We keep losing orders for spur gears that a hob can't reach: internal ones, and clusters with a shoulder right beside the teeth. I'd like our own CNC gear shaping machine, fully enclosed, sold to gear shops at about 30 a year. It's a premium product. Accuracy and uptime come first, but don't spend where the customer gets nothing for it.

What it has to do: external gears up to 220 mm across, internal ones up to 150 mm tooth diameter, faces up to 60 mm, module up to 5. Reckon with 5 kN on the cutter. Narrow gears, around 15 mm face, should run at 1,500 strokes a minute or better, and I want 30 small gears an hour with one person loading by hand. Tooth quality ISO class 7. Customers already own disc cutters about 120 mm across with a 31.75 mm bore, so those must fit. The first jobs have a 40 mm bore in the blank.

It has to stand on 3.4 x 3.1 m with its doors shut and the operator's panel swung anywhere, go under a 2.8 m hall door, and weigh no more than 9 t. Supply is 400 V three-phase with 25 kW at most, plus shop air at 6 bar. It runs on cutting oil all day, so chips and oil must find their own way out. Power cuts happen in these shops and mustn't wreck anything. Nobody may reach the cutter while it moves, and if a door closes under power, it may push with 150 N at most.

# The design

**What the teeth ask for**

A 60 mm face needs a stroke of 70 mm, which leaves 5 mm of overrun at each end. A 38-tooth, module 3 cutter has a pitch diameter of 114 mm. A 220 mm external gear then needs a centre distance of (220 + 114) / 2 = 167 mm. A 150 mm internal one needs (150 - 114) / 2 = 18 mm, and I cut it on the far side of the axis, so that the cutter always backs off in the same direction. I give the infeed a range from 250 to -30 mm, which also clears the blank for loading.

I design for 6 kN of cutting force, but inertia is the bigger load. About 32 kg goes up and down. At 1,800 strokes a minute of 26 mm, that takes 32 x 0.013 x 188.5² = 14.8 kN at each reversal.

**Which half moves**

Either the table slides to the cutter, or the column slides to the table. A sliding table would need 280 mm of travel above the chip opening, with its ways, worm drive and clamp hoses under the falling chips. I bolt the table to the bed over a chip tunnel 570 mm wide and move the column instead.

The price is about 2.1 t to move, by estimate. It rides on two ground C45 box ways with PTFE liners of 600 x 98 mm, at a mean of 21,000 N / 117,600 mm² = 0.18 MPa. A 40 x 10 ball screw drives it. A fixed gib guides it, and a taper gib of 1:100 takes up the side play.

**Stroking 32 kg thirty times a second**

A hydraulic ram could stroke the spindle. At 200 bar it needs 740 mm² of piston for 14.8 kN. At a mean 1.56 m/s that is 69 L/min, or 23 kW, nearly the whole supply. A crank with a flywheel gives the energy back, so I use a crank.

Its pin sits on a slide that sets the throw from 5 to 35 mm. A 7.5 kW servo drives it through a 40:64 toothed belt, with a peak of 143 x 1.6 = 229 N m at the crank. The 6 kN cut at full throw needs 210 N m.

A weight on the crank alone can only turn the shaking force sideways. So crank weight and a counter-rotating balancer shaft each meet half of it, and their sideways parts cancel. They are geared 1:1, with 60 teeth of module 2. The forces match only at a stroke of 26 mm, and the balancer's axis, 120 mm from the crank's, leaves a couple at every stroke. At other strokes the control limits the rate.

**Stroking and turning at once**

The 90 mm spindle slides while it is being indexed. A plain bronze guide would be simpler, but it needs a running gap. Its flanks work at a radius near 55 mm and the cutter's teeth at 57 mm, so any play there appears in full as tooth error.

I use a splined guide in a sleeve, with a 0.01 mm gap on each flank and opposed oil pockets in three of the six splines. The spindle runs in a hydrostatic bronze bush. Spindle, guide and sleeve are nitrided 31CrMoV9, ground.

The film must outlive a power cut. The accumulator holds 0.19 L of usable oil for a draw of 2.4 L/min, which lasts 4.7 s. I estimate 1.2 s for the brake alone to stop the crank.

**Backing off on every return**

The cutter must not rub on its way up. A separate servo would have to repeat this move 30 times a second in phase. A cam on the crankshaft can't lose phase.

Its 2.8 mm lift turns an upright shaft through a 190 mm lever, and an eccentric pin of 22 mm throw pushes the head by a link: 2.8 x 22 / 190 = 0.32 mm. The link acts 335 mm below the head's trunnions. The cutting edge lies 522 to 642 mm below them, depending on setting and stroke, so it backs off by 0.50 to 0.62 mm at the cam's lowest point. Two springs of 2.06 kN, 400 mm below the trunnions, pull the head back with 1,650 N m, so that no play opens in the link.

**Keeping cutter and blank in mesh**

A direct motor on the table would have to make the full torque itself, and would let go when the power fails. A worm multiplies the torque, and at rest its friction holds the wheel. One worm design serves both axes, with 72 teeth on the cutter's wheel and 90 on the table's. The table gets 14.3 x 90 x 0.6 = 772 N m from a 3 kW servo. The worm's thread thickens by 0.02 mm per mm, so shifting it along takes up wear. The table turns on a crossed roller bearing of 160 mm bore.

**Iron and sheet at thirty a year**

Bed, column and housings are GJL-300, cast from foam patterns, which need no permanent tooling. The process asks for openings to clear the sand, so the bed has core holes and the column has hatches 340 mm square. Walls are 50 mm in the bed and 45 mm in the column.

Shafts are turned and ground. The bronze wheels' throated teeth are milled on five axes, since a dual-lead hob would be a special tool. Guard and cabinet are mostly 2.5 mm sheet, laser cut, bent to an inside radius of one thickness and powder coated. Metered oil runs in bent copper tube.

Servos, drives, control, ball screw, bearings, pumps, chip conveyor, door tracks and switchgear are bought.

**Order of assembly**

1. Level the bed; fit ways and ball screw.
2. Build the table aside and bolt it down.
3. Lower the column and set its gibs.
4. Fit crankshaft, relief shaft, balancer and motor.
5. Build the head aside, hang it on its trunnions, and join link and rod.
6. Add covers, guard, door and panel, then cabinet and fluid units; pipe, wire and cut test gears.

**Check against the brief**

- External gears, 220 mm: met by travel (167 of 250 mm). The air jet's tip stands 124 mm from the table's axis, since at 103 mm it would be in the way of a blank of 110 mm radius. The two coolant tips stand at about 84 mm, near the top of a 60 mm face. Their nozzles are jointed, and the setter turns them back for blanks this large.
- Internal gears, 150 mm: missed. The travel reaches 114 + 2 x 30 = 174 mm. At module 3 the ring has only 50 - 38 = 12 teeth more than the cutter, which may trim the ring's tooth tips as it feeds in, so a smaller cutter may be needed; to be tested. The travel takes none under 150 - 2 x 30 = 90 mm, and at module 5 that still leaves only 30 - 18 = 12 teeth. Before release the infeed must reach further past the axis; how far is to be worked out, and the bed may have to grow for it, and a way cover that now stops 18 mm short of the table servo's hood to be reshaped. The smaller cutter also needs a longer, slimmer adapter: on a 60 mm face the present 88 mm flange dips into the ring, and at 30 mm past the axis it reaches 30 + 44 = 74 mm, where module 5 teeth begin at 75 - 5 = 70 mm. Rings need their own fixture. The model has none of this yet.
- Face 60 mm: met, with 70 mm of stroke.
- Shoulder beside the teeth: not shown. With 5 mm of overrun the gap must be wider than 5 mm; the buyer has yet to say how narrow theirs are.
- Module 5 at 5 kN: met on peak torque, 175 of 229 N m. Heat is open: at slow strokes the flywheel gives little, and the servo's effective load nears 175 / 2 = 88 N m at the crank, where it can hold 47.7 x 1.6 = 76 N m. The longest such cut is to be worked out before release, or the servo must grow.
- 1,500 strokes on narrow gears: met, 1,800 at a 26 mm stroke.
- Cutter bore 31.75 mm and blank bore 40 mm: met.
- 30 gears an hour and ISO class 7: to be tested.
- Floor space: met, 3.02 x 2.76 m of 3.4 x 3.1 m with the panel at full reach.
- Height: met, 2.45 of 2.8 m at the lamp hood.
- Mass: met by estimate, 7.7 of 9 t with oil.
- Supply: met, 400 V and 22 of 25 kW by estimate: motors of 7.5 + 3 x 3 + 2.2 + 0.4 + 0.1 = 19.2 kW, plus losses and control.
- Chips and oil: tunnel, gutters and conveyor are there; to be tested.
- Power cut: 4.7 s of film against 1.2 s; to be tested.
- Access: the door switch locks; stopping is to be tested.
- Closing force: met, with a 16 mm cylinder: 201 mm² x 0.6 MPa = 121 of 150 N at full shop air, less friction; to be measured on each machine. A 25 mm cylinder would close the door faster, but it gives 295 N at 6 bar. It would need its air set to 3 bar, and anyone can turn the air up.
- Cost: not costed.

**Weak spots**

- The relief linkage is soft, by estimate 23 N/µm at the cutter. A radial force of 1 kN moves it 0.04 mm, so the last pass must be light. How light for class 7 is to be worked out; if it costs too much time, link and lever must be stiffer.
- The rod's angle leaves 14.8 x 13 / 240 = 0.8 kN unbalanced at twice the stroke rate. Its effect on the teeth is to be worked out and measured.
- At 1,800 strokes without pause, the crank-pin bearing lasts (81.5 / 14.8)^(10/3) = 295 million turns, about 2,700 hours, if the peak is taken as constant. Its life under the real, changing load is to be worked out. If that stays short, the pin needs a larger bearing, or the buyer must agree to regular changes.
- The straight splines cut spur gears only.

design.py (build123d, millimetres) builds the pieces and their assembly, and ends with product, the parts list, where each made piece names the folder of its shop programs. Its other words: bodies: what moves as one, the first standing still; joins: how the copies of a body hold; joints: a tree, each at 0 in the pose drawn; stops: copies that meet at the end of a range; loops: pins that close a linkage; couples: gears, screws, belts and cables; followers: pushed along until they touch; springs: their two ends; cables: drawn only; order: each copy with the way it comes from, and how far; show: about six seconds of the product at work; beside: lies by the product; yearly: how many are made in a year; spec: the ratings, loads, sizes and flows of such a product; drives: what moves each axis; tools: tool points with their payload; unit: two parts of one bought reducer or screw; harnesses: wires and cables with their ends, holds and runs, cut to length; fills: oil, gas, sand, potting or vacuum in a vessel, not drawn. Part 1 of 14:

FILE: design.py
"""CNC gear shaping machine: work to 220 mm and module 6, stroke to 70, to 1800 strokes a minute."""
import math

from build123d import *


ADD, CUT, KEEP = Mode.ADD, Mode.SUBTRACT, Mode.INTERSECT
WAYS = {"+x": (1, 0, 0), "-x": (-1, 0, 0), "+y": (0, 1, 0), "-y": (0, -1, 0), "+z": (0, 0, 1), "-z": (0, 0, -1)}
TURNS = {"+x": (0, 90, 0), "-x": (0, -90, 0), "+y": (-90, 0, 0), "-y": (90, 0, 0), "+z": (0, 0, 0), "-z": (180, 0, 0)}
BOTH = (-1, 1)


def at(x, y, z, way="+z", spin=0):
    """A place whose z axis points the given way."""
    return Pos(x, y, z) * Rot(*TURNS[way]) * Rot(0, 0, spin)


def facing(origin, out, along):
    """A place whose z axis points out, and whose x axis points along."""
    return Location(Plane(origin, x_dir=WAYS[along], z_dir=WAYS[out]))


def around(d, count, z=0, start=0):
    """Points on a bolt circle."""
    return [(d / 2 * math.cos(a), d / 2 * math.sin(a), z) for a in (math.radians(start + 360 * k / count) for k in range(count))]


def about(middle, size):
    return (middle - size / 2, middle + size / 2)


def inset(span, by):
    return (span[0] + by, span[1] - by)


def spread(span, count):
    return [span[0] + (span[1] - span[0]) * k / (count - 1) for k in range(count)]


def middle(span):
    return (span[0] + span[1]) / 2


# ---------------------------------------------------------------- sizes
SHEET = 2.5  # guards, covers and cabinet
PLAY = 0.04  # machined sliding fits
TIGHT = 0.015  # k5 and m5 seats of turning bearing rings
SNUG = 0.02  # pilots and hubs that are pushed on
NECK = 4  # width of a thread's relief
CLINCH_HOLE = 8.7  # M6
PORTS = {"G1/8": (9.73, 0.907, 8, 14), "G1/4": (13.16, 1.337, 12, 19), "G1/2": (20.96, 1.814, 14, 27)}  # diameter, pitch, length and spanner of the fittings

# Bed. The machine's datum is its front right corner, on the floor.
MACHINE = Location()
BED_X, BED_Z = (-1820, 0), (43, 620)
BED_Y = (0, 1400)
BED_TOP = BED_Z[1]
BED_WALL, BED_RIB, CELL_Z = 50, 40, (88, 560)
TUNNEL_X, TUNNEL_MOUTH, TUNNEL_TOP = (-797, -227), 513, 480
AXIS_Y = 650  # the plane of the cutter and table axes
CUTTER_X, TABLE_X = -730, -520
WELL_X, WELL_Y, WELL_FLOOR = (-738, -240), (420, 1190), 560  # the table's seat
CHUTE_X, CHUTES_Y = (-720, -290), ((135, 375), (900, 1170))
TROUGH_X, TROUGH_W, TROUGH_FLOOR = (-1803, -750), 220, 516  # for the ball screw
TROUGH_DRAINS, DRAIN_D = [(-766, AXIS_Y + s * 60) for s in BOTH], 22  # into the coolant tank
# A gutter runs round the bed's top, under the drip edges of sill and walls, and falls in steps to the chutes: x, y and depth
GUTTER_X, GUTTER_Y, GUTTER_W, GUTTER_R = inset(BED_X, 27), (39, BED_Y[1] - 27), 32, 15
GUTTERS = [*[((GUTTER_X[0], GUTTER_X[0] + GUTTER_W), ys, 14) for ys in ((GUTTER_Y[0], AXIS_Y - TROUGH_W / 2 - 10), (AXIS_Y + TROUGH_W / 2 + 10, GUTTER_Y[1]))],
           ((GUTTER_X[1] - GUTTER_W, GUTTER_X[1]), (122, GUTTER_Y[1]), 14), ((CHUTE_X[1] - 60, GUTTER_X[1]), (122, 162), 20),
           ((GUTTER_X[0], -157), (GUTTER_Y[0], 98), 20), (GUTTER_X, (GUTTER_Y[1] - 50, GUTTER_Y[1]), 20), ((-640, -520), (WELL_Y[1] - 40, GUTTER_Y[1]), 30)]
SCUPPERS_X, SCUPPER_Z = ((-685, -485), (-435, -325)), (596, 540)  # slopes from the door's channel, under the apron, into the front chute
POCKET_W, POCKET_DEEP, POCKET_Z = 134, 110, (80, 186)
FOOT_IN, PAD_H, PAD_CUP = 50, 20, 25
BED_RINGS = [(x, y) for x in (-113, -1730) for y in (365, 1035)]  # M36 for lifting rings
CYLINDER_WAY = 170  # the clamp cylinder hangs through it
FEET = [at(-886, FOOT_IN, 0), at(-1700, FOOT_IN, 0, spin=-90), at(-FOOT_IN, 200, 0, spin=90), at(-FOOT_IN, 1200, 0, spin=90),
        at(-886, BED_Y[1] - FOOT_IN, 0, spin=180), at(-1700, BED_Y[1] - FOOT_IN, 0, spin=180)]
CORE_COVERS_AT, CORE_COVER_D = [at(x, 0, 364, "-y") for x in (-110, -1262)], 124
BED_COVER_AT, BED_COVER = at(-912, 0, 350, "-y"), (120, 218)
PIPE_COVER_AT, PIPE_COVER = at(-1140, 0, 524, "-y"), (320, 68)
TOE_STEP, TUNNEL_TIE_AT, TUNNEL_TIE = (10, 231), at(middle(TUNNEL_X), 30, BED_Z[0], "-z"), (670, 40, 8)
TREAD_X, TREAD_BACK, TREAD_SLOPE, TREAD_DEEP = (-716, -336), (-10, 458), 34, 184
TREAD_AT = Pos(middle(TREAD_X), *TREAD_BACK) * Rot(TREAD_SLOPE, 0, 0)
TREAD_T, TREAD_LIP, LOZENGE, LOZENGE_PITCH = 3, 24, (20, 3, 2), 27  # length and width of an emboss's top, and its height
LOZENGES = [((i - 6) * LOZENGE_PITCH, -20 - j * LOZENGE_PITCH, 45 if (i + j) % 2 else -45) for j in range(6) for i in range(13)]
TREAD_BRACKET_T, TREAD_BRACKET_Z, TREAD_BRACKET_ENDS = 5, (262, 460), (-849, -182)
DRUM_AT, DRUM_D, DRUM_CORE, DRUM_WALL, DRUM_L = at(-1468, 0, 425, "-y"), 270, 168, 4, 120
COIL_R, GUN_ANGLE, GUN_OFF, GUN_NECK = 118, 155, 25, (20, 20)  # the neck's diameter, and where it starts
WASH_VALVE_AT, GUN_AT = DRUM_AT * Rot(0, 0, 40) * at(162, 0, 0, spin=90), DRUM_AT * Rot(0, 0, GUN_ANGLE) * at(COIL_R - 6, 0, DRUM_L + 2 * SHEET + GUN_OFF) * Rot(0, 0, 17) * at(0, 0, 0, "+y")
FORKS_AT = [GUN_AT, DRUM_AT * Rot(0, 0, GUN_ANGLE + 160) * at(COIL_R - 6, 0, DRUM_L + 2 * SHEET + GUN_OFF, "+y")]  # for the gun, and for its hose's last turn
TRAY_X, TRAY_Z, TRAY_DEEP = (-1640, -1395), (170, 205), 155

# Radial infeed
X_RANGE = (-40, 240)  # centre distance 250 to -30
WAY_X, WAY_OFF, WAY_W, WAY_Z, WAY_PAD = (-1640, -740), 280, 100, (660, 710), 70
WAYS_AT = [at(middle(WAY_X), AXIS_Y + s * WAY_OFF, WAY_Z[0], spin=90 - 90 * s) for s in BOTH]
LINER_T, GIB_T, KEEP_T, GIB_L, GIB_Z = 2, 12, 22, 560, (2, 48)
WEDGE_T, GIB_TAPER, GIB_PLAY, GIB_PLATE_T = 16, 1 / 100, 0.005, 10  # the taper gib, at its middle; the play on each side
DATUM_EDGE = (12, 8)  # the shoulder that each way is set against
WAY_STRIP, WAY_SCREW_Y = (30, 3), (WAY_PAD - WAY_W) / 2  # a hardened strip, bonded in flush, closes the screws' counterbores
OIL_GROOVE, OIL_GROOVE_W, OIL_GROOVE_DEEP = [(80 * k, 30 * (0, 1, 0, -1)[k % 4]) for k in (-3, -1, 1, 3)], 4, 1
SCREW_Z, SCREW_LEAD, SCREW_THREAD = 600, 10, 440
SCREW_AT = at(-1360, AXIS_Y, SCREW_Z, "+x", 90)  # its shoulder
SUPPORT_SEAT, SUPPORT_FLANGE, SUPPORT_L, X_MOTOR_SEAT = -34, 30, 66, -196
NUT_AT = SCREW_AT * Pos(0, 0, 65)
TAIL_AT = SCREW_AT * Pos(0, 0, SCREW_THREAD)
X_MOTOR_AT = SCREW_AT * Pos(0, 0, X_MOTOR_SEAT)
BRACKET_FLOOR, BRACKET_FOOT_T, NUT_BORE, TAIL_BEARING, TAIL_SHOULDER = TROUGH_FLOOR - SCREW_Z, 25, 63.1, (30, 62, 16), (56, 17)
TAIL_SEAT = TAIL_BEARING[1] - 0.005  # K6
DRIVE_BRACKET_W, DRIVE_BRACKET_Z, COUPLING_ROOM, MOTOR_WALL = 144, (X_MOTOR_SEAT, -4), 100, 20
SHAFT_SLOT = (30, 40)  # the servo is drawn back by 35 and lifted out
NUT_BRACKET_W, NUT_BODY, NUT_HEAD = 100, ((-50, 96), (0, 60)), ((70, WAY_Z[1] + LINER_T - SCREW_Z), (-51, 9))  # heights and lengths; the body runs under the screw cover
LUG_X, LUG_Y, STOP_W, BUFFER_BORE, BUFFER_Z = (-620, -560), 180, 50, 38, (40, 80)
STOPS_AT = [at(CUTTER_X + x + travel + s * STOP_W / 2, AXIS_Y + LUG_Y, BED_TOP) for x, travel, s in zip(LUG_X, X_RANGE, BOTH)]
LUG_AT = at(CUTTER_X + middle(LUG_X), AXIS_Y + LUG_Y, WAY_Z[1] + LINER_T, "-z")
SCREW_COVER_X, SCREW_COVER, COVER_DAM = (-1042, -742), (230, 82), (434, 45)  # widths and heights
CHAIN_AT, SCREEN_AT, CHIP_SCREEN = at(-1360, 1170, BED_TOP, spin=180), at(-930, 1260, BED_TOP), (300, 690)
CHAIN_LINES, CHAIN_CLAMP_OFF = {"pressure": (0, 13), "drain": (-30, 18), "lube": (30, 6)}, 95  # each line's place across the chain, and its diameter

# Column. Its datum is the cutter's axis, on the floor.
COLUMN = Pos(CUTTER_X, AXIS_Y, 0)
SOLE = WAY_Z[1] + LINER_T
FOOT_X, FOOT_W, FOOT_TOP = (-860, -260), 780, 790
GIB_Y = WAY_OFF + WAY_W / 2 + GIB_PLAY
LIPS = [(x, GIB_Y + GIB_T) for x in inset(FOOT_X, -40)] + [(x, (x - middle(FOOT_X)) * GIB_TAPER - GIB_Y - WEDGE_T) for x in inset(FOOT_X, -40)[::-1]]  # the channel between them
COLUMN_W, COLUMN_TOP, CHEEK_X, CHEEK_Z = 640, 2115, 10, 1192
COLUMN_WALL, BAY_W, BAY_BACK, CRANK_WALL = 45, 340, -200, -120
DECKS_Z, KNEE, BAY_TOP, CHEEK_T = ((1330, 1370), (1780, 1820)), 1070, 1750, 60
CORE_HOLE, STANDPIPE, BATH_LEVEL = (-680, -140), (-400, -120), 1828  # the balancer's gears dip into oil on the upper deck
SIDE_COVER_X, SIDE_COVERS_Z = (-290, -42), ((1244, 1482), (1493, 1743), (1765, 2110))
HATCHES_AT = [COLUMN * at(-560, s * COLUMN_W / 2, z, way) for s, way in ((-1, "-y"), (1, "+y")) for z in (1130, 1580)] + [COLUMN * at(-480, 0, COLUMN_TOP)]
HATCH, PIVOT_COVER_DEEP = 340, 20
MOTOR_FAN_AT, MOTOR_FAN, VENT_SLOT = COLUMN * at(-640, COLUMN_W / 2 + SHEET, 1665, "+y"), (150, 60, 136), (120, 8)  # the fan's width, depth and bore
HOOD_X, HOOD_W, HOOD_Z, HOOD_CHAMFER, CRANK_DOOR_Z = 142, 480, (1391, 1714), (95, 72), (1718, 2088)
SPLASH_TOP, CRANK_BAY_TOP = 2270, CRANK_DOOR_Z[1] - 20
CRANK_WINDOW_AT, CRANK_WINDOW, PANE_T = COLUMN * facing((HOOD_X - SHEET, 0, middle(CRANK_DOOR_Z)), "-x", "+y"), (340, 320), 8
COLUMN_RINGS = [(x, s * (COLUMN_W - COLUMN_WALL) / 2) for x in (-800, -190) for s in BOTH]  # M24 for lifting rings

# Stroke drive
THROW, ROD_L = 35, 240  # the longest stroke, at top centre. The control allows 150 m/min: 680 of these a minute, or 1800 of 26
PIVOT_X, PIVOT_Z, BALL_UP = -100, 1640, 40
CRANK_Z = PIVOT_Z + BALL_UP + ROD_L - THROW
CRANK = COLUMN * at(0, 0, CRANK_Z, "+x", 90)  # z along the shaft, y up
DISC_D, DISC_Z, DISC_PILOT, SLIDE_T, TONGUE_W, TONGUE_DEEP, SLOT_END, SLOT_R = 240, (-105, -55), 115, 20, 50, 24, -70, 11
FRONT_BEARING, REAR_BEARING, PIN_BEARING = (80, 140, 33), (60, 110, 22), (40, 80, 23)  # bore, outside, width
PIN_Z, PIN_COLLAR, ROD_T, ROD_EYE, ROD_LIP, ROD_FOOT, STUD_THREAD = about(0, PIN_BEARING[2]), 50, 34, 108, 72, 78, (24, 2)
PIN_SEAL, ROD_CAP_H, ROD_THREAD_L, FLYWHEEL_PILOT = (62, 5), 23, 88, (76, 8)
STROKE_HEIGHTS, STUD_SIGHT = (-42, 8), (6, 6)  # the ball stud's range; width and depth of the slot that shows its end
OIL_WAY_W, OIL_WAY_Z, OIL_WAY_END, OIL_NOTCH = 14, (CRANK_Z + 40, CRANK_Z + 59), -832, 3  # the rear bearing takes its oil from the side
PULLEY_SEAT, CAM_SEAT, FLYWHEEL_D, FLYWHEEL_T, FLYWHEEL_WEB, WASHER_BORE = 50, 72, 290, 44, 16, 17
END_WASHER_T, LOCK_WASHER_T, SLIDE_W, SLIDE_HALF, TICK_DEEP = 7, 3.4, 156, 52, 0.3
PLATE_WASHER_T = 6  # DIN 6340
STROKE_TICKS = [(stroke / 2 - SLIDE_HALF, (SLIDE_W / 2, SLIDE_W / 2 + (8 if stroke % 10 else 14))) for stroke in range(10, 2 * THROW + 1, 5)]  # read at the slide's lower edge
PULLEY_KEY, CAM_KEY = (14, 45, 5.5), (10, 25, 5)  # DIN 6885: width, length and depth in the shaft
KEYWAY = {10: 3.3, 12: 3.3, 14: 3.8}  # depth in the hub, by width
FRONT_BEARING_Z, REAR_BEARING_Z, CAM_Z, PULLEY_Z = (-163, -130), (-848, -826), (-345, -315), (-945, -890)
CRANK_THREADS = ((REAR_BEARING[0], 2, (REAR_BEARING_Z[0] - 34, REAR_BEARING_Z[0])), (FRONT_BEARING[0], 2, (FRONT_BEARING_Z[0] - 22, FRONT_BEARING_Z[0])))
CAM_CLIP = (67, (CAM_Z[0] - 2.65, CAM_Z[0]))  # DIN 471, 70
BELT_PITCH, BELT_W, MOTOR_TEETH, CRANK_TEETH, BELT_CENTRES = 8, 50, 40, 64, 350.7
BELT_LAND, BELT_BACK, BELT_GAP = 0.7, 1.6, (5.2, 3.4)  # HTD 8M
MOTOR_PLATE_T = 20
MAIN_MOTOR_AT = COLUMN * at(FOOT_X[0], 0, CRANK_Z - BELT_CENTRES, "-x")
PIN_AT = CRANK * Pos(0, THROW, 0)
ROD_CAP_AT, BELT_FLANGE_AT = PIN_AT * Pos(0, 0, ROD_T / 2), CRANK * Pos(0, 0, PULLEY_Z[1])
MOTOR_PLATE, JACK_AT = (280, 380), MAIN_MOTOR_AT * Pos(170, 0)
BELT_GUARD_W, BELT_GUARD_DEEP, BELT_GUARD_Z = 410, 138, (1370, 2040)
INDEX_AT, INDEX_SHELF = COLUMN * Pos(PULLEY_Z[0] - 30, 0, CRANK_Z + FLYWHEEL_D / 2 + 1), 22  # the sensor's face, over a hole in the flywheel at top centre

# Balancer. It turns against the crank, and each of the two meets half the force of the 32 kg that go up and down.
# They are matched to the stroke of 26; at others the control holds the rate to where 4.5 kN are left over.
BALANCER_GEAR, BALANCER_ANGLE = (2, 60), 142.5  # module and teeth
BALANCER = CRANK * Pos(around(2 * math.prod(BALANCER_GEAR), 1, start=BALANCER_ANGLE)[0])
GEAR_Z, GEAR_HUB, GEAR_BORE, GEAR_BACKLASH = (-805, -780), (76, 46), 60, 0.06  # the hub's diameter, and its length with the teeth
BALANCER_Z, BALANCER_D, BALANCER_RECESS = (-825, -180), 55, 70  # its length between two bearings like the crank pin's
BOB_D, BOB_T, CRANK_WEIGHT_T = 156, 40, 36
BOBS_AT = [BALANCER * Pos(0, 0, z) for z in spread((-291, -209), 3)] + [BALANCER * at(0, 0, -739, spin=180)]  # the rear bob stands opposite, and brings the force into the spindle's plane
BALANCER_BEARINGS_AT = [BALANCER * at(0, 0, z, way) for z, way in zip(BALANCER_Z, ("-z", "+z"))]
BALANCER_CAP_AT = BALANCER * Rot(0, 0, BALANCER_ANGLE + 90) * at(0, 0, FOOT_X[0], "-z")

# Relief. The cam turns a shaft by a long lever, and an eccentric pin in the shaft's foot pushes the head to the cut.
# Two springs pull the head back with 1650 N m, so that link, eyes and bushes are never unloaded.
CAM_R, CAM_LIFT, CAM_RAMP, CAM_REST, ROLLER_D = 58, 2.8, 100, 5, 52
RELIEF_X, RELIEF_Y, RELIEF_D, LINK_Z, LINK_X = -520, CAM_R + ROLLER_D / 2, 70, 1305, -150
RELIEF_THROW, LINK_W = 22, 70
LINK_Y = RELIEF_Y - RELIEF_THROW
RELIEF = COLUMN * Pos(RELIEF_X, RELIEF_Y, 0)
ROLLER_ARM = middle(CAM_Z) - RELIEF_X
EYE_H, EYE_SEAT, LEVER_HUB, PLUG_L = 24, 37.96, 94, 30
CAM_LEVER_Z, LEVER_FOOT, RELIEF_PIN_L = about(CRANK_Z, 44), DECKS_Z[1][1] + 5, 90  # the lever's hub stands on the upper bush
RELIEF_CLIP_Z = about(DECKS_Z[0][0] - 6.5, 2.65)  # DIN 471, 70
SPRING_AT = RELIEF * at(120, 18, CRANK_Z, "+y")
YOKE_X, YOKE_W, YOKE_Z, EAR_X, YOKE_KEY_WAY = (-185, -30), 190, (-420, -380), -150, 40  # on the head's nose, from the trunnions' height
SHOULDER_SCREW, SPRING_SEAT = (16, 120, 12, 18), 2  # ISO 7379: diameter and length of shoulder and thread; the depth of the spot faces
SPRING_BOLTS_AT = [COLUMN * at(BAY_BACK - SPRING_SEAT, s * 125, PIVOT_Z + middle(YOKE_Z), "+x") for s in BOTH]
HEAD_SPRINGS_AT = [bolt * Pos(0, 0, EAR_X - BAY_BACK) for bolt in SPRING_BOLTS_AT]

# Cutter head. Its datum is the cutter's axis at the height of the trunnions. Inside
HEAD = COLUMN * Pos(0, 0, PIVOT_Z)
HEAD_Z, HEAD_STEP, HEAD_D, NOSE_D = (-435, 60), -275, 264, 190  # the sump's floor lies 8 under the guide at the end of the longest, lowest stroke
SPINDLE_D, SPINDLE_BORE, SPINDLE_NOSE, TAPER_D, GUIDE_SEAT, GUIDE_Z = 90, 30, -475, 40, 70, (-155, -5)
SPLINES, SPLINE_W, SPLINE_ROOT, SPLINE_TIP = 6, 24, 100, 124
GUIDE_KEYS_Z = inset(GUIDE_Z, 40)  # two keys like the pulley's
GUIDE_PLAY, POCKETED, FLANK_R, FLANK_POCKET, POCKET_SLANT = 0.01, (90, 210, 330), 54.5, (6, inset(GUIDE_Z, 6), 0.5), 30  # three splines have a pocket in each flank: width, length and depth
SLEEVE_Z = (GUIDE_Z[0] + STROKE_HEIGHTS[0] - 2 * THROW, 42)  # it covers the pockets at every setting
SLEEVE_BEARING, SLEEVE_BEARINGS_Z, SLEEVE_WAIST, HEAD_SUMP = (150, 225, 35), (-230, 0), 160, 208
PIVOT_BEARING, PIVOT_SHOULDER, TRUNNION_SEAT, TRUNNION_WELL, HEAD_HALF = (40, 80, 19.75), (68, 23), 55, 104, BAY_W / 2 - 2
PIVOT_FACE, PRELOAD_RING_T = HEAD_HALF - BAY_W / 2 - CHEEK_T, 4
TRUNNION_UNDERCUT, SPINDLE_THREAD = (TRUNNION_SEAT - 1, (-3, 0)), (GUIDE_SEAT, 2, (GUIDE_Z[1] - 3, BALL_UP))
PULLER_THREAD = (16, (-13, 15))  # M16 in the flange; the cheek strips the bearing off as the trunnion is drawn
FEED_RING_Z, FEED_RING_LEAD, FEED_RING_PLAY, RESTRICTOR = (-110, -70), -99, 0.06, 2.5
FEED_RISE, FEED_L, FEED_BORE, FEED_STEP = 60, 50, 4, 24  # the feeds slant down from the ring to a height that the pockets never leave
FEED_Z = middle(FEED_RING_Z) - FEED_L * math.sin(math.radians(FEED_RISE))
FLANK_FEEDS = [Rot(0, 0, angle) * at(FLANK_R, s * SPLINE_W / 2, FEED_Z, spin=s * POCKET_SLANT) * Rot(0, 90 - FEED_RISE, 0) for angle in POCKETED for s in BOTH]
PIVOT_SEAT, SLEEVE_SEAT = (PIVOT_BEARING[1] - TIGHT, PIVOT_BEARING[2]), SLEEVE_BEARING[1] + 0.01  # bores in the head: M6, and H6 for rings that slide
FEED_GALLERY = (SLEEVE_WAIST + 6, about(middle(FEED_RING_Z), 9))
BUSH_D, BUSH_L, BUSH_FLANGE, SEAL_RING_T = 120, 160, 10, 18  # the scraper stays on the spindle at the highest setting
BUSH_GALLERY, BUSH_RINGS_Z, BUSH_RING = (BUSH_D - 5, (-135, -35)), (-148, -22), (114, 3)
POCKETS_Z, OIL_POCKET, DRAIN_FLUTE = (-128, -42), (70, 20, 2), (SPINDLE_D + 5, 6)  # a pocket's cutter, width and depth
SPINDLE_SEAL, SCRAPER, FLANGE_RING_SEAT = (105, 9), (100, 6), (119, 2.4)  # outside and width; the face ring lies against its seat's wall
BALL_D, BALL_SEAT, BALL_SEAT_DEEP, BALL_CAP_DEEP, CAP_FLATS, CAP_AF, STUD_FLATS, STUD_AF, STUD_END = 50, 58, 32, 24, 4, 80, (44, 58), 30, 156
STUD_ENDS = [STUD_END - ROD_L + height for height in STROKE_HEIGHTS]
HEIGHT_TICKS = [(y, (4, 17 if y in STUD_ENDS else 10)) for y in spread(STUD_ENDS, 6)]  # the long ones are the limits
BALL_AT, BALL_SEAT_BORE, BALL_CAP_TOP = HEAD * Pos(0, 0, BALL_UP), 16, 20
CAP_LOCK_AT, CAP_LOCK = BALL_AT * at(-SPINDLE_D / 2, 0, -14, "-x"), (6, 10)  # a set screw keeps the cap from working loose
NOSE_AT = HEAD * at(0, 0, SPINDLE_NOSE, "-z")
ADAPTER_FLANGE, ADAPTER_L, CUTTER_BORE, CUTTER_WEB, CUTTER_T = 18, 33, 31.75, 12, 22
ARBOR_D = CUTTER_BORE - 0.01
MODULE, CUTTER_TEETH, WORK_TEETH = 3, 38, 46

# Worm drives: one worm, cap and bell serve head and table
WORM_MODULE, WORM_D, WORM_L, WHEEL_T, HEAD_TEETH, TABLE_TEETH = 3, 48, 66, 36, 72, 90
LEAD_ANGLE = math.asin(WORM_MODULE / WORM_D)
WHEEL_MODULE = WORM_MODULE / math.cos(LEAD_ANGLE)
WORM_LEAD, WHEEL_BACKLASH, WHEEL_RIM = math.pi * WHEEL_MODULE, 0.02, 28
DUAL_LEAD, WORM_SPACER_T = 0.02, 5  # the thread thickens by 0.02 in each mm toward the servo
FLANK_LEADS = {s: WORM_LEAD * (1 - s * DUAL_LEAD / 2) for s in BOTH}
FLANK_ANGLE = 20
WORM_SHOULDER, WORM_BOSS, BELL_L, BELL_FLANGE, WORM_CAP_T, WORM_BOLTS = 90, 125, 121, 14, 12, 114
HEAD_WORM_Z, TABLE_WORM_Z = -150, 110
WORM_BEARING, WORM_WAY, WORM_SPIGOT, WORM_RING, WORM_RING_Z = (30, 62, 16), 56, 14, (58, 2), -6
WORM_FLANGE, WORM_RECESS, WORM_CAP_RECESS, BELL_WAIST, BELL_HEAD, BELL_KEY_WAY = 104, (120, 116), (50, -8), 92, 16, 14
HEAD_WORM = at(-(HEAD_TEETH * WHEEL_MODULE + WORM_D) / 2, 0, HEAD_WORM_Z, "+y")
TABLE_WORM = at((TABLE_TEETH * WHEEL_MODULE + WORM_D) / 2, 0, TABLE_WORM_Z, "+y", 180)

# Table. Its datum is its axis at the housing's foot.
TABLE = Pos(TABLE_X, AXIS_Y, WELL_FLOOR)
TABLE_D, SKIRT_D, TABLE_Z = 260, 330, (255, 310)
TABLE_FOOT_T, TABLE_BEARING_Z, TABLE_HOUSING_D, TABLE_BORE, TABLE_HUB = 30, (195, 230), 380, 50, 110
OIL_PAN_D, OIL_PAN_Z, TABLE_PILOT, FIXTURE_PILOT, COLLET_THREAD, COLLET_FOOT, DRAWBAR_D, DRAWBAR_THREAD = 284, (20, 34), 100, 80, (45, 1.5), 30, 20, (100, 140)
FIXTURE_FLANGE, WORK_Z, WORK_BORE, LOADING_NOSE = 22, (485, 510), 40, 540
COLLET_NECK, COLLET_SLIT, COLLET_PILOT = (28, (WORK_Z[0] - 15, WORK_Z[0])), 1.5, (36, 20)  # the ground pilot centres it
CYLINDER_Z, CLAMP_STROKE = (-18, TABLE_WORM_Z - WHEEL_T / 2), 6
WORMS_AT = [HEAD * HEAD_WORM, TABLE * TABLE_WORM]
WORM_CAPS_AT = [worm * at(0, 0, -WORM_BOSS, "-z") for worm in WORMS_AT]
BELLS_AT = [worm * Pos(0, 0, WORM_BOSS) for worm in WORMS_AT]
SERVOS_AT = [BELLS_AT[0] * at(0, 0, BELL_L, "-z"), BELLS_AT[1] * at(0, 0, BELL_L, "-z", 180), X_MOTOR_AT]
COUPLINGS_AT, COUPLING_L, COUPLING_HUB = [place * Pos(0, 0, 32) for place in SERVOS_AT], 83, 22
SERVO = dict(square=130, circle=145, hole=9, spigot=(110, 6), flange=12, shaft=(24, 65), long=208, plugs=(-115, -160))
MAIN_MOTOR = dict(square=180, circle=200, hole=13.5, spigot=(114.3, 3.2), flange=18, shaft=(42, 113), long=290, plugs=(-168, -262, -228))
PLUG_BASE = 19  # of power, encoder and brake

# Oil and grease points. A place lies on the port's face, and an elbow points along its x axis.
OIL_BLOCK, OIL_BLOCK_AT = (76, 60, 40), COLUMN * at(-314, COLUMN_W / 2, 1040, "+y", 180)
HEAD_PORTS_AT = [HEAD * at(0, d / 2 - 3, z, "+y", spin) for d, z, spin in ((NOSE_D, HEAD_Z[0] + BUSH_L / 2, 90), (HEAD_D, middle(FEED_RING_Z), 45))]
TABLE_PORT_AT = TABLE * at(0, TABLE_HOUSING_D / 2 - 3, TABLE_WORM_Z + 35, "+y", 50)
WORM_JET_AT, WORM_JET = TABLE_PORT_AT * Pos(0, 0, -18), 5.5
DRAINS_AT = [HEAD * at(0, HEAD_D / 2 - 3, HEAD_STEP + 9, "+y", 110), TABLE * at(0, TABLE_HOUSING_D / 2 - 3, 50, "+y")]  # an elbow; a straight nipple, 26 under the standpipe's lip
OIL_ELBOWS_AT = HEAD_PORTS_AT + [OIL_BLOCK_AT * at(0, OIL_BLOCK[1] / 2, OIL_BLOCK[2] / 2, "+y", 180), TABLE * at(0, 35, -44, "+y", 135), TABLE_PORT_AT]
OIL_NIPPLES_AT = [OIL_BLOCK_AT * at(0, -OIL_BLOCK[1] / 2, OIL_BLOCK[2] / 2, "-y"), OIL_BLOCK_AT * at(-OIL_BLOCK[0] / 2, 0, OIL_BLOCK[2] / 2, "-x"), TABLE * at(0, 35, -94, "+y")]
OIL_SWITCH_AT = OIL_BLOCK_AT * Pos(0, 0, OIL_BLOCK[2])
DISTRIBUTOR_AT, DISTRIBUTOR_PITCH = COLUMN * at(-800, COLUMN_W / 2, 1000, "+y", 180), 20
WAY_PORTS_AT = [COLUMN * at(middle(FOOT_X), s * FOOT_W / 2, 735, way, 180) for s, way in ((-1, "-y"), (1, "+y"))]
CRANK_PORTS_AT = [COLUMN * at(x, 0, COLUMN_TOP, spin=180) for x in (middle(REAR_BEARING_Z), middle(FRONT_BEARING_Z))]
NUT_PORT_AT = NUT_AT * at(46, 0, -7, "+x", 90)
DRIP_AT = COLUMN * at(middle(CAM_Z), 0, COLUMN_TOP, spin=180)
RELIEF_PORTS_AT = [COLUMN * at(RELIEF_X, COLUMN_W / 2, middle(zs), "+y") for zs in DECKS_Z]
PIVOT_OIL_Z, PIVOT_OIL_WAY = -40, 5  # the trunnion's groove under its flange, and its drillings
TRUNNION_GROOVE = (TRUNNION_SEAT - 4, about(PIVOT_OIL_Z, 8))
PIVOT_PORTS_AT = [COLUMN * at(PIVOT_X, s * (BAY_W / 2 + CHEEK_T + PIVOT_OIL_Z), COLUMN_TOP) for s in BOTH]
BALANCER_WELL = (BALANCER_Z[1] + PIN_BEARING[2], -147)  # behind the balancer's front bearing: its oil runs out through the rollers
BALANCER_PORT_AT = Pos(CUTTER_X + middle(BALANCER_WELL), BALANCER.position.Y, COLUMN_TOP)
LUBE_ELBOWS_AT = WAY_PORTS_AT + CRANK_PORTS_AT + [NUT_PORT_AT] + RELIEF_PORTS_AT + PIVOT_PORTS_AT + [BALANCER_PORT_AT]
PIPE_D, PIPE_WALL, PIPE_R, PIPE_OFF = 6, 1, 12, 12  # copper tube: its bends, and its axis off the column
PIPE_SOCKET, ELBOW_REACH, METER_REACH = 8, 22, 42
PIPE_LANES, PIPE_CLAMP_SCREW, CROSSING_Z = (250, 260, 270), 24, 790
METERING_AT = [DISTRIBUTOR_AT * at(METER_REACH, (k - 2.5) * DISTRIBUTOR_PITCH, 10, "+x") for k in range(6)]
RELIEF_DISTRIBUTOR_AT = COLUMN * at(-600, COLUMN_W / 2, 2040, "+y")
RELIEF_METERING_AT = [RELIEF_DISTRIBUTOR_AT * at(METER_REACH, (k - 2) * DISTRIBUTOR_PITCH, PIPE_OFF, "+x") for k in range(5)]
RISER_ENDS_AT, RISER_X, RISER_Z = [DISTRIBUTOR_AT * at(0, 92, PIPE_OFF, "+y"), RELIEF_DISTRIBUTOR_AT * at(0, 82, PIPE_OFF, "+y")], -775, (1160, 1915)
PIPE_CLAMPS_AT = ([COLUMN * facing((FOOT_X[0], y, CROSSING_Z), "-x", "+z") for y in (150, -270)]
                  + [COLUMN * facing((FOOT_X[0], PIPE_LANES[1], z), "-x", "+y") for z in spread((860, 2030), 4)]
                  + [COLUMN * facing((x, PIPE_LANES[1], COLUMN_TOP), "+z", "+y") for x in (-660, -440)]
                  + [COLUMN * facing((x, COLUMN_W / 2, z), "+y", along) for x, z, along in ((RISER_X, 1560, "-x"), (-385, middle(DECKS_Z[0]), "+z"))]
                  + [RELIEF_DISTRIBUTOR_AT * at(x, s * DISTRIBUTOR_PITCH, 0, spin=90) for x, s in ((410, -1), (210, 1.5))])
CLAMP_HALVES_AT = PIPE_CLAMPS_AT + [place * at(0, 0, 2 * PIPE_OFF, "-z") for place in PIPE_CLAMPS_AT]
GREASE_AT = [ROD_CAP_AT * Pos(0, 0, ROD_CAP_H), BALL_AT * Pos(30, 0, BALL_CAP_TOP), TABLE * at(0, 3 - TABLE_HOUSING_D / 2, middle(TABLE_BEARING_Z), "-y")]
GREASE_SEAT, GREASE_THREAD, GREASE_WAY = 14, (6, 8), (5, 43)  # on the table housing: the spot face, and diameter and depth of thread and passage
DOWELS_AT = [SCREW_AT * at(s * 88, BRACKET_FLOOR - 16, -100, "+y") for s in BOTH] + [TABLE * Pos(-120, s * 200, -16) for s in BOTH]
UNION_FOOT, STAY_AT = -108, Pos(TABLE_X, AXIS_Y, TUNNEL_TOP)

# Guard
FLANGE, SILL_TOP, GUARD_TOP, BAND, LOW_ROOF = 30, 812, 2350, 135, 2315
SEAM = 18  # from a panel's face to its line of screws
PANEL_X, POST_X, POST_DEEP = (BED_X[0], -875), (-155, 0), 120
POST_FOOT_T, POST_BACK_Z = 10, (760, 1680)  # plates that are welded into the post for the pendant's weight
SIGHT_X, SIGHT_Z = (-1692, -1550), (874, 1009)
SIGHT_PANE_AT, SIGHT_LAP = at(middle(SIGHT_X), SHEET, middle(SIGHT_Z), "+y"), 22  # bonded behind the panel
SLOT_X, SLOT_Z = (-1675, -787), (661, 719)
DOOR_X, DOOR_Y, DOOR_Z, DOOR_REACH, DOOR_TRAVEL = (-1530, -770), (40, 70), (832, 2320), 690, 615  # shut, it laps the front panel by 40
WINDOW_AT, WINDOW = at((PANEL_X[1] + POST_X[0]) / 2 - DOOR_TRAVEL, DOOR_Y[0] + SHEET, 1500, "+y"), (340, 1000)
TRACK_X, TRACK_H, SLIDER_X = (-1400, -160), 20, -1100
BEAM_Y, BEAM_Z, BEAM_END_T = (640, 720), (2198, DOOR_Z[1] - SHEET - TRACK_H), 8
BEAM_X = inset(BED_X, SHEET + BEAM_END_T)
TRACKS = ((57, SILL_TOP), (668, BEAM_Z[1]))
SLIDERS_AT = [at(SLIDER_X, y, z) for y, z in TRACKS]
DOOR_CYLINDER_AT, CARRIAGE_Y = at(middle(SLOT_X), SHEET, middle(SLOT_Z)), 90
CARRIAGE_X, DOOR_PORTS = middle(SLOT_X) - DOOR_TRAVEL / 2, 600
CARRIAGE_AT = DOOR_CYLINDER_AT * Pos(-DOOR_TRAVEL / 2, 0)
DOOR_STOP_AT = at(PANEL_X[1] + 15, DOOR_Y[0], 1023, "-y")
TONGUE_AT, SWITCH_AT = at(-834, DOOR_Y[0], 2101, "-y"), at(-118, -SHEET, 2101, "-y")
REAR_HATCHES_AT, REAR_HATCH = [at(x, BED_Y[1], 1912, "+y") for x in (-1350, -330)] + [at(0, 760, 1500, "+x", 90)], (380, 480)
HOSE_PORT = (300, 1560)
DECK_SLOPE, DECK_W, DECK_Y = 15, 355, (130, 1180)
DECK_AT = Pos(-SHEET, 0, 892) * Rot(0, -DECK_SLOPE, 0)
SERVO_HOOD_X, SERVO_HOOD_Y = (-440, -230), (885, 1135)
OIL_PORT = ((-1200, -1090), (662, 712))  # hoses through the rear wall
LAMP_AT, LAMP_HOOD = at(-392, 870, LOW_ROOF), (308, 180, 124)
DOOR_VALVE_AT, BLOW_VALVE_AT = at(-1147, 0, 1322, "-y"), at(-134, 0, 1850, "-y")
MANIFOLD_AT, MANIFOLD_TAILS = at(POST_X[0], 98, 1522, "-x"), (70, 105, 145)
NOZZLE_STAND_AT, NOZZLE_STAND_T, NOZZLE_UP, NOZZLE_TAILS = at(-390, 415, BED_TOP), 6, 410, (-36, 0, 36)
CUT_POINT, WORK_SEAT = (199, 38, 235), (130, 15, 235)  # seen from the nozzle bar
JETS = [(14, 8, -25, (100, 72, 157), CUT_POINT), (14, 8, 25, (165, 66, 158), CUT_POINT), (6, 3, -46, (22, 33, 175), WORK_SEAT)]  # two of coolant, one of air: outside, bore, place, tip and aim
HOSE_TAIL_BORE, GALLERY = 6, 10
LUBE_PUMP_AT = at(BED_X[0] + SHEET, 170, 990, "+x", 90)
AIR_UNIT_AT = at(-1460, BED_Y[1], 950, spin=180)
PLATES = {"rating": (at(-965, 0, 1486, "-y"), 124, 84), "oil": (at(-948, 0, 1218, "-y"), 106, 88), "number": (at(-608, 0, 736, "-y"), 144, 36)}
NOTICES_AT, NOTICE = [at(-958, 0, 1876, "-y"), at(-52, -210, 1876, "-y")], (96, 86)
STRIP_L, STRIP_W, STRIP_DEEP, STRIP_LEAN = 800, 62, 14, 23
STRIP_AT = Pos(-1752, -STRIP_L * math.sin(math.radians(STRIP_LEAN)), 0) * Rot(-STRIP_LEAN, 0, 0)

# Pendant
BRACKET_AT, BRACKET_TUBE, BRACKET_L, BRACKET_END = at(-55, 0, 1873, "-y"), (100, 180, 5), 210, (110, 188, 8)
DOUBLER_T = 6  # plates inside the post and the pendant, where the arm is screwed on
SWIVEL_H, SWIVEL_FLANGE, SWIVEL_RANGE = 61, 8, (-60, 25)
ARM_ANGLE, PENDANT_ANGLE = -23, -45
ARM_X, ARM_REACH, ARM_TUBE = (-60, 316), 240, (100, 120, 4)
ARM_SWIVEL_AT = at(-55, -152, 1783, "-z")
ARM = Pos(ARM_SWIVEL_AT.position) * at(0, 0, -SWIVEL_H - ARM_TUBE[1] / 2, spin=ARM_ANGLE)
PANEL_SWIVEL_AT = ARM * at(ARM_REACH, 0, -ARM_TUBE[1] / 2, "-z")
SWIVELS_AT = [ARM_SWIVEL_AT, PANEL_SWIVEL_AT]
PENDANT_W, PENDANT_H, PENDANT_DEEP = 440, 560, 104
PENDANT = Pos(PANEL_SWIVEL_AT.position) * Rot(0, 0, PENDANT_ANGLE) * at(-112, -48, -SWIVEL_H, "-y")  # its face's top left corner
DISPLAY_ON, DISPLAY = Pos(260, -140), (290, 220)
KEYBOARD_ON, KEYBOARD = Pos(338, -342), (140, 176)
METERS_ON, METER = [Pos(58, -v) for v in (72, 120, 222)], (64, 42)
HANDWHEEL_ON, STOP_BUTTON_ON = Pos(66, -312), Pos(378, -508)
SELECTORS_ON = [Pos(u, -v) for u, v in ((138, 315), (186, 315), (234, 315), (44, 385), (118, 372), (172, 372), (230, 372))]
BUTTONS_ON = {"red": [Pos(44, -435)], "yellow": [Pos(44, -520), Pos(324, -520)], "green": [Pos(384, -456), Pos(44, -478)], "black": [Pos(346, -462)]}
KEY_PITCH = 29
KEYS_ON = {"green": [Pos(90, -440 - KEY_PITCH * k) for k in range(3)] + [Pos(154, -450), Pos(208, -421)],
           "white": [Pos(120, -440 - KEY_PITCH * k) for k in range(4)] + [Pos(u, -v) for u, v in ((90, 527), (154, 421), (183, 450), (238, 421), (290, 462), (290, 520))],
           "black": [Pos(u, -490 - KEY_PITCH * k) for u in (154, 183, 212, 241) for k in range(2)]}
GRIP_AT, GRIP_W, GRIP_DROP = PENDANT * at(362, -PENDANT_H, -18, "-y"), 120, 42
SCREEN_ON, SCREEN = Pos(3, 5), (216, 162)
ARM_GROMMET_AT, ARM_GROMMET = ARM * Pos(215, 0, ARM_TUBE[1] / 2 - ARM_TUBE[2]), (9, 16)
TOWER_AT, TOWER_D, TOWER_POLE, LENS_H = at(-70, -80, 1963), 58, 262, 40

# Cabinet
CABINET_X, CABINET_Z, PLINTH_Z, CABINET_FLANGES = (-2490, -1840), (225, 2075), 142, (22, FLANGE)
CABINET_Y = (-235, 1265)
CABINET_DOOR_Z, CABINET_DOOR_DEEP, CABINET_SPLIT = (230, 2055), 20, -2095
CABINET_FACE = CABINET_Y[0] - CABINET_DOOR_DEEP
LINTEL_Z = 2030
TOP_BOX = ((-2433, -1842), (-218, 1000), (CABINET_Z[1], 2278))
OUTRIGGERS_AT, OUTRIGGER = [at(BED_X[0], y, CABINET_Z[0] - SHEET - 60, "-x", -90) for y in (365, 1035)], (120, 120, 6)
HINGE_OFF, HINGE_BACK, HINGE_SWING = 8, 10, 115
PIVOT_IN, PIVOT_LEAF, PIVOT_PIN, PIVOT_HUB, PIVOT_FINGER = 2, 70, 6, 18, 22  # pivots over and under the doors
DRIVE_DOOR_Y, DRIVE_DOOR_Z = (200, 1000), (420, 1950)
VENTS_AT, VENT = [at(CABINET_X[0] - SHEET, middle(DRIVE_DOOR_Y), z, "-x", -90) for z in (700, 1750)], 224  # the lower filter fan blows in, the upper one out
DOOR_PIVOTS_AT = [at(x, CABINET_FACE + CABINET_DOOR_DEEP / 2, z, way, spin) for z, way in zip(CABINET_DOOR_Z, ("-z", "+z")) for x, spin in zip(inset(CABINET_X, PIVOT_IN), (0, 180))]
PIVOT_LEAVES_AT = [Pos((place * Pos(0, 0, SHEET / 2)).position) * Rot(0, turn, 0) for place, turn in zip(DOOR_PIVOTS_AT, (0, 180) * 2)]
HINGES_AT = [COLUMN * Pos(HOOD_X - HINGE_BACK, HOOD_W / 2 + HINGE_OFF, z) * Rot(0, 0, 90) * Rot(0, 180, 0) for z in inset(CRANK_DOOR_Z, 70)]
EXCHANGER_AT, FAN_D = at(-2305, CABINET_FACE + SHEET, 1726, "+y", 180), 146
EXCHANGER_CORE, EXCHANGER_DUCT = ((-80, 116), (-152, -84)), ((-50, 50), (-90, -72), (30, 40))  # the duct leads from fan to core
FILTER_AT, FILTER = at(-2327, CABINET_FACE + SHEET, 325, "+y"), (212, 102)
ISOLATOR_X, ISOLATOR_Z, LATCH_AT = -2024, 1478, at(-2031, CABINET_FACE, 1064, "-y")
LATCH_PIVOT, LATCH_TURN, LATCH_GRIP, LATCH_BARREL, LATCH_ROD, LATCH_EAR = Pos(0, 40), 90, 28, 19, 8, 2
LATCH_THROW, LATCH_BITE, LATCH_ROD_OFF, SILL_LIP = math.radians(LATCH_TURN) * LATCH_BARREL / 2, 12, (LATCH_BARREL + LATCH_ROD) / 2 + 0.1, CABINET_Z[0] + 26
LATCH_RODS_AT = [at(LATCH_AT.position.X + s * LATCH_ROD_OFF, CABINET_Y[0] + SHEET + LATCH_ROD / 2 + back, z, way)  # where they pass behind lintel and sill
                 for s, back, z, way in ((-1, 9, LINTEL_Z, "+z"), (1, SHEET, SILL_LIP, "-z"))]
DOORS_X, GASKET_IN, GASKET_W, GASKET_SQUEEZE = ((CABINET_X[0], CABINET_SPLIT - 2), (CABINET_SPLIT + 2, CABINET_X[1])), 7, 10, 3
BOND_Z = 680
BONDS_AT = [(facing((x - s * SHEET, -170, BOND_Z), way, "-z"), facing((x - s * 90, CABINET_FACE + SHEET, BOND_Z), "+y", "-z")) for x, s, way in zip(CABINET_X, BOTH, ("+x", "-x"))]  # earth studs of side and door
INLET_AT, SOCKET_AT = at(CABINET_X[1], -70, 2000, "+x", 90), at(CABINET_X[1], -163, 1011, "+x", 90)
INLET_TERMINALS, CONDUIT_BODY_AT, CONDUIT_BODY_L, CONDUIT_MOUTH = -24, Pos(-1806, -110, 1530) * Rot(0, 175, 0), 190, 14
PLATE_Y = -30  # face of the switchgear plate
DUCT_X, DUCT_DEEP, DUCT_PITCH, DUCT_SLOT, UPRIGHTS_X, MAINS_Z = -2398, 78, 20, 12, (-2432, -1904), 1620
DUCTS = {"long": (460, 40, (1845, 1683, 1257, 1056, 867, 680, 480)), "short": (200, 40, (1535,)), "stub": (160, 40, (1382,)), "upright": (1700, 60, (1150,))}
DUCTS_AT = {name: [at(DUCT_X + long / 2, PLATE_Y, z, "-y") for z in heights] for name, (long, _, heights) in DUCTS.items()}
DUCTS_AT["upright"] = [at(x, PLATE_Y, DUCTS["upright"][2][0], "-y", 90) for x in UPRIGHTS_X]
ROWS_Z = sorted(z for name in ("long", "short", "stub") for z in DUCTS[name][2])
LIDDED = {"long": (1, 2, 5, 6), "short": (0,), "stub": (0,), "upright": (0, 1)}  # the other ducts lie open
RAILS = {"long": (440, (1766, 1172, 965, 780, 580)), "short": (170, (1606, 1457, 1316))}
RAILS_AT = {name: [at(DUCT_X + 5 + long / 2, PLATE_Y, z, "-y") for z in heights] for name, (long, heights) in RAILS.items()}
MAIN_BREAKER_AT, MAIN_CONTACTOR_AT, SURGE_AT = at(ISOLATOR_X, PLATE_Y, ISOLATOR_Z - 20, "-y"), at(-2178, PLATE_Y, 1395, "-y"), at(-2100, PLATE_Y, 1390, "-y")
IO_RACK_AT, CONTROL_TRANSFORMER_AT = at(-2265, PLATE_Y, 1935, "-y"), at(-2040, PLATE_Y, 1925, "-y")
SIDE_DUCT_AT, SIDE_DUCT, SIDE_DUCT_Z = Pos(CABINET_X[0] + SHEET, -197), (46, 50), (1075, 2010)
SIDE_RAIL_AT = SIDE_DUCT_AT * at(0, 0, 965, "+x")
SIDE_STRIP_AT = SIDE_RAIL_AT * Pos(0, 0, 2)
CABINET_LAMP_AT, CABINET_SWITCH_AT = at(-2230, CABINET_Y[0] + 28, LINTEL_Z, "-z"), at(-2005, CABINET_Y[0] + 28, LINTEL_Z, "-z")
DRIVE_PLATE_X = -1875
FEED_DRIVES_AT, MAIN_DRIVE_AT = [at(DRIVE_PLATE_X, y, 1550, "-x", -90) for y in (560, 700, 840)], at(DRIVE_PLATE_X, 370, 1550, "-x", -90)
TRANSFORMER_AT = at(middle(CABINET_X), 700, CABINET_Z[0])
DRIVE_RAILS_AT = [at(CABINET_X[1] - SHEET, y, 820, "-x", -90) for y in about(640, 172)]
DRIVE_BREAKERS_AT = [Pos(0, y) * rail * Pos(0, 0, 2) for rail, ys in zip(DRIVE_RAILS_AT[::-1], ((4, -56), (56, -4))) for y in ys]


def on_rail(rail, row, x, count=1, pitch=0):
    """Places of devices side by side on a 35 mm rail, from x onward."""
    return [at(x + k * pitch, PLATE_Y - 2, RAILS[rail][1][row], "-y") for k in range(count)]


BREAKERS_AT = on_rail("long", 0, -2278, 2, 9 * DUCT_PITCH) + on_rail("short", 0, -2345)
MOTOR_BREAKERS_AT = [Pos(3 * k * DUCT_PITCH, 0) * BREAKERS_AT[0] for k in (1, 2)]
CONTACTORS_AT = on_rail("long", 1, -2355, 5, 47) + on_rail("short", 1, -2350, 2, 47)
RELAYS_AT = on_rail("long", 0, -2358, 3, DUCT_PITCH) + on_rail("long", 2, -2098, 5, DUCT_PITCH) + on_rail("short", 2, -2358, 5, DUCT_PITCH)
SAFETY_UNIT_AT, SUPPLY_AT = on_rail("long", 2, -2205)[0], on_rail("long", 2, -2325)[0]
TERMINALS_AT = on_rail("long", 3, -2318, 3, 7 * DUCT_PITCH) + on_rail("long", 4, -2318, 3, 7 * DUCT_PITCH)
BREAKER, CONTACTOR, RELAY = (53.4, 74, 68, 45, 44, 3), (45, 58, 73, 34.8, 51, 4), (19, 52, 66, 30, 40, 2)  # width, height, depth, nose, shoulder and poles

SAFETY_UNIT, SUPPLY, TERMINAL_STRIP = (135, 94, 115, 64, 95, 12), (85, 96, 110, 72, 98, 6), (139.6, 48, 42, 22, 32, 28)
EARTH_BAR = (139.6, 40, 36, 16, 32, 14)
EARTH_BAR_AT = on_rail("long", 1, -2038)[0]
STUDS_AT = [*BONDS_AT[0], *BONDS_AT[1], facing((-2130, PLATE_Y, 1100), "-y", "+x")]
MAIN_BREAKER, MAIN_CONTACTOR, SURGE_ARRESTER, CONTROL_TRANSFORMER = (76, 130, 92, 72, 3), (70, 110, 110, 62, 3), (52, 90, 90, 52, 3), (100, 86, 95, 50, 6)  # width, height, depth, ear and poles
IO_PLUGS_AT = [IO_RACK_AT * Pos(x, 14, 85) for x in spread(about(0, 175), 6)]

# Coolant and oil units
TANK_H = 230
COOLANT_X, COOLANT_Y, COOLANT_LID = (-780, -245), (110, 1840), 1470
OIL_X, OIL_Y = (-1590, -1010), (1405, 2000)
TIES_AT = [Pos(x, BED_Y[1], 140) * Rot(0, turn, 0) for x, turn in ((COOLANT_X[1], 0), (OIL_X[0], 180), (OIL_X[1], 0))]
CONVEYOR_AT, CONVEYOR_W = at(middle(CHUTE_X), 130, SHEET), 460
GAUGE_AT = at(middle(OIL_X), OIL_Y[1], 92, "+y")
COOLANT_PUMP_AT = at(middle(COOLANT_X), 1730, TANK_H)
OIL_PUMP_AT, OIL_FILTER_AT, VALVE_BLOCK_AT, VALVE_BLOCK = at(-1420, 1820, TANK_H, spin=180), at(-1150, 1890, TANK_H, spin=-90), at(-1200, 1560, TANK_H), (220, 100, 80)
FILLER_AT, BAFFLE_X, TANK_HANDLE_AT = at(-1500, 1520, TANK_H), -1275, at(middle(COOLANT_X), COOLANT_Y[0], 52, "-y")
TANK_HANDLE_D, TANK_HANDLE_W, TANK_HANDLE_OUT, TANK_HANDLE_R = 16, 470, 70, 32
TANK_SOCKETS_AT, TANK_SOCKET_L = [at(x, 1700, TANK_H) for x in (-1110, -1055)] + [at(xs[0] + 70, ys[1], 24, "+y") for xs, ys in ((OIL_X, OIL_Y), (COOLANT_X, COOLANT_Y))], 20
SOCKET_MOUTHS_AT = [place * Pos(0, 0, TANK_SOCKET_L) for place in TANK_SOCKETS_AT]  # two returns, two drains
BLOCK_ELBOWS_AT = [VALVE_BLOCK_AT * facing((x, -VALVE_BLOCK[1] / 2, VALVE_BLOCK[2] / 2), "-y", "+z") for x in spread((75, -60), 4)]  # clamp, unclamp, table, head
LINE_FILTER = (44, 80)  # the filter in P guards the restrictors
ACCUMULATOR_ON, ACCUMULATOR = Pos(-80, 112, VALVE_BLOCK[2]), (121, 144)  # behind the check valve: 0.19 L between 35 and 20 bar, for a draw of 2.4 L/min
ACCUMULATOR_AT = VALVE_BLOCK_AT * ACCUMULATOR_ON
BLOCK_PORTS_AT = [VALVE_BLOCK_AT * at(x, VALVE_BLOCK[1] / 2 + out, 30, "+y") for x, out in ((5, LINE_FILTER[1]), (50, 0))]  # P and T
PUMP_NIPPLES_AT = [OIL_PUMP_AT * at(-94, 0, 30, "-x"), *BLOCK_PORTS_AT, OIL_FILTER_AT * at(67, 0, 30, "+x"), *SOCKET_MOUTHS_AT[:2], DRAINS_AT[1]]

# Cable ways
TAB_H, TAB_W, TAB_FOOT, TAB_TONGUE, COMB_Y, COMB_Z = 32, 24, (-50, -22), 18, -50, 410
SHELF_X, SHELF_Y, SHELF_Z = (-2130, CABINET_X[1] - SHEET), (220, 1070), (1060, 1100)
SHELF_TIES_AT = [facing((x, y, SHELF_Z[1]), "+z", along) for x, y, along in ((-2085, 270, "+y"), (-2085, 600, "+y"), (-2085, 950, "+y"), (-1985, 1020, "+y"))]
GROMMET, SMALL_GROMMET = (56, 66), (24, 34)  # bore and hole
SLEEVES = {"Large": 30, "Medium": 16, "Small": 10}  # bores of the split seals between cabinet and guard; plugs pass the hole before a seal closes round the bundle
SLEEVE_SIZES = ("Large", "Small", "Medium", "Medium", "Medium")  # column, lubrication, infeed, table, guard
SLEEVES_AT = [at(CABINET_X[1] - SHEET, y, z, "+x") for y, z in ((1200, 1660), (420, 1136), (620, 1136), (1130, 1105), (130, 1960))]
SLEEVE_GRIP = BED_X[0] - CABINET_X[1] + 2 * SHEET
GROMMETS_AT = [at(-1950, CABINET_Y[1] - SHEET, 280, "+y")] + [at(x, AXIS_Y + COLUMN_W / 2, MAIN_MOTOR_AT.position.Z, "+y") for x in (-1424, -1340)] + [at(-SHEET, *HOSE_PORT, "+x")]
SMALL_GROMMETS_AT = [at(x, PLATE_Y, z, "+y") for x, z in ((UPRIGHTS_X[0], 268), (UPRIGHTS_X[1], 268), (-2335, 2040))] + [at(-315, BEAM_Y[1] - SHEET, 2268, "+y"), *[at(x, BED_Y[1] - SHEET, z, "+y") for x, z in ((-1740, 830), (-1330, 1120))]]
AIR_PORT = ((70, 190), (745, 795))
POST_PLUGS_AT = [SWITCH_AT * at(0, y, 0, "-z") for y in (18, -18)] + [BLOW_VALVE_AT * at(4, 12, 4, "-z")]
BLOW_PORTS_AT = [BLOW_VALVE_AT * at(0, y, 0, "-z") for y in (-40, -60)]

# Catalogue units
SUPPORT_PILOT, SUPPORT_BOLTS = 75, 95  # FK30

DIE_SPRING_HOLE = 32  # pocket diameter
DIE_SPRING_FITTED = 64  # each gives 2.06 kN
DIE_SPRING_OD = 30.7  # outside
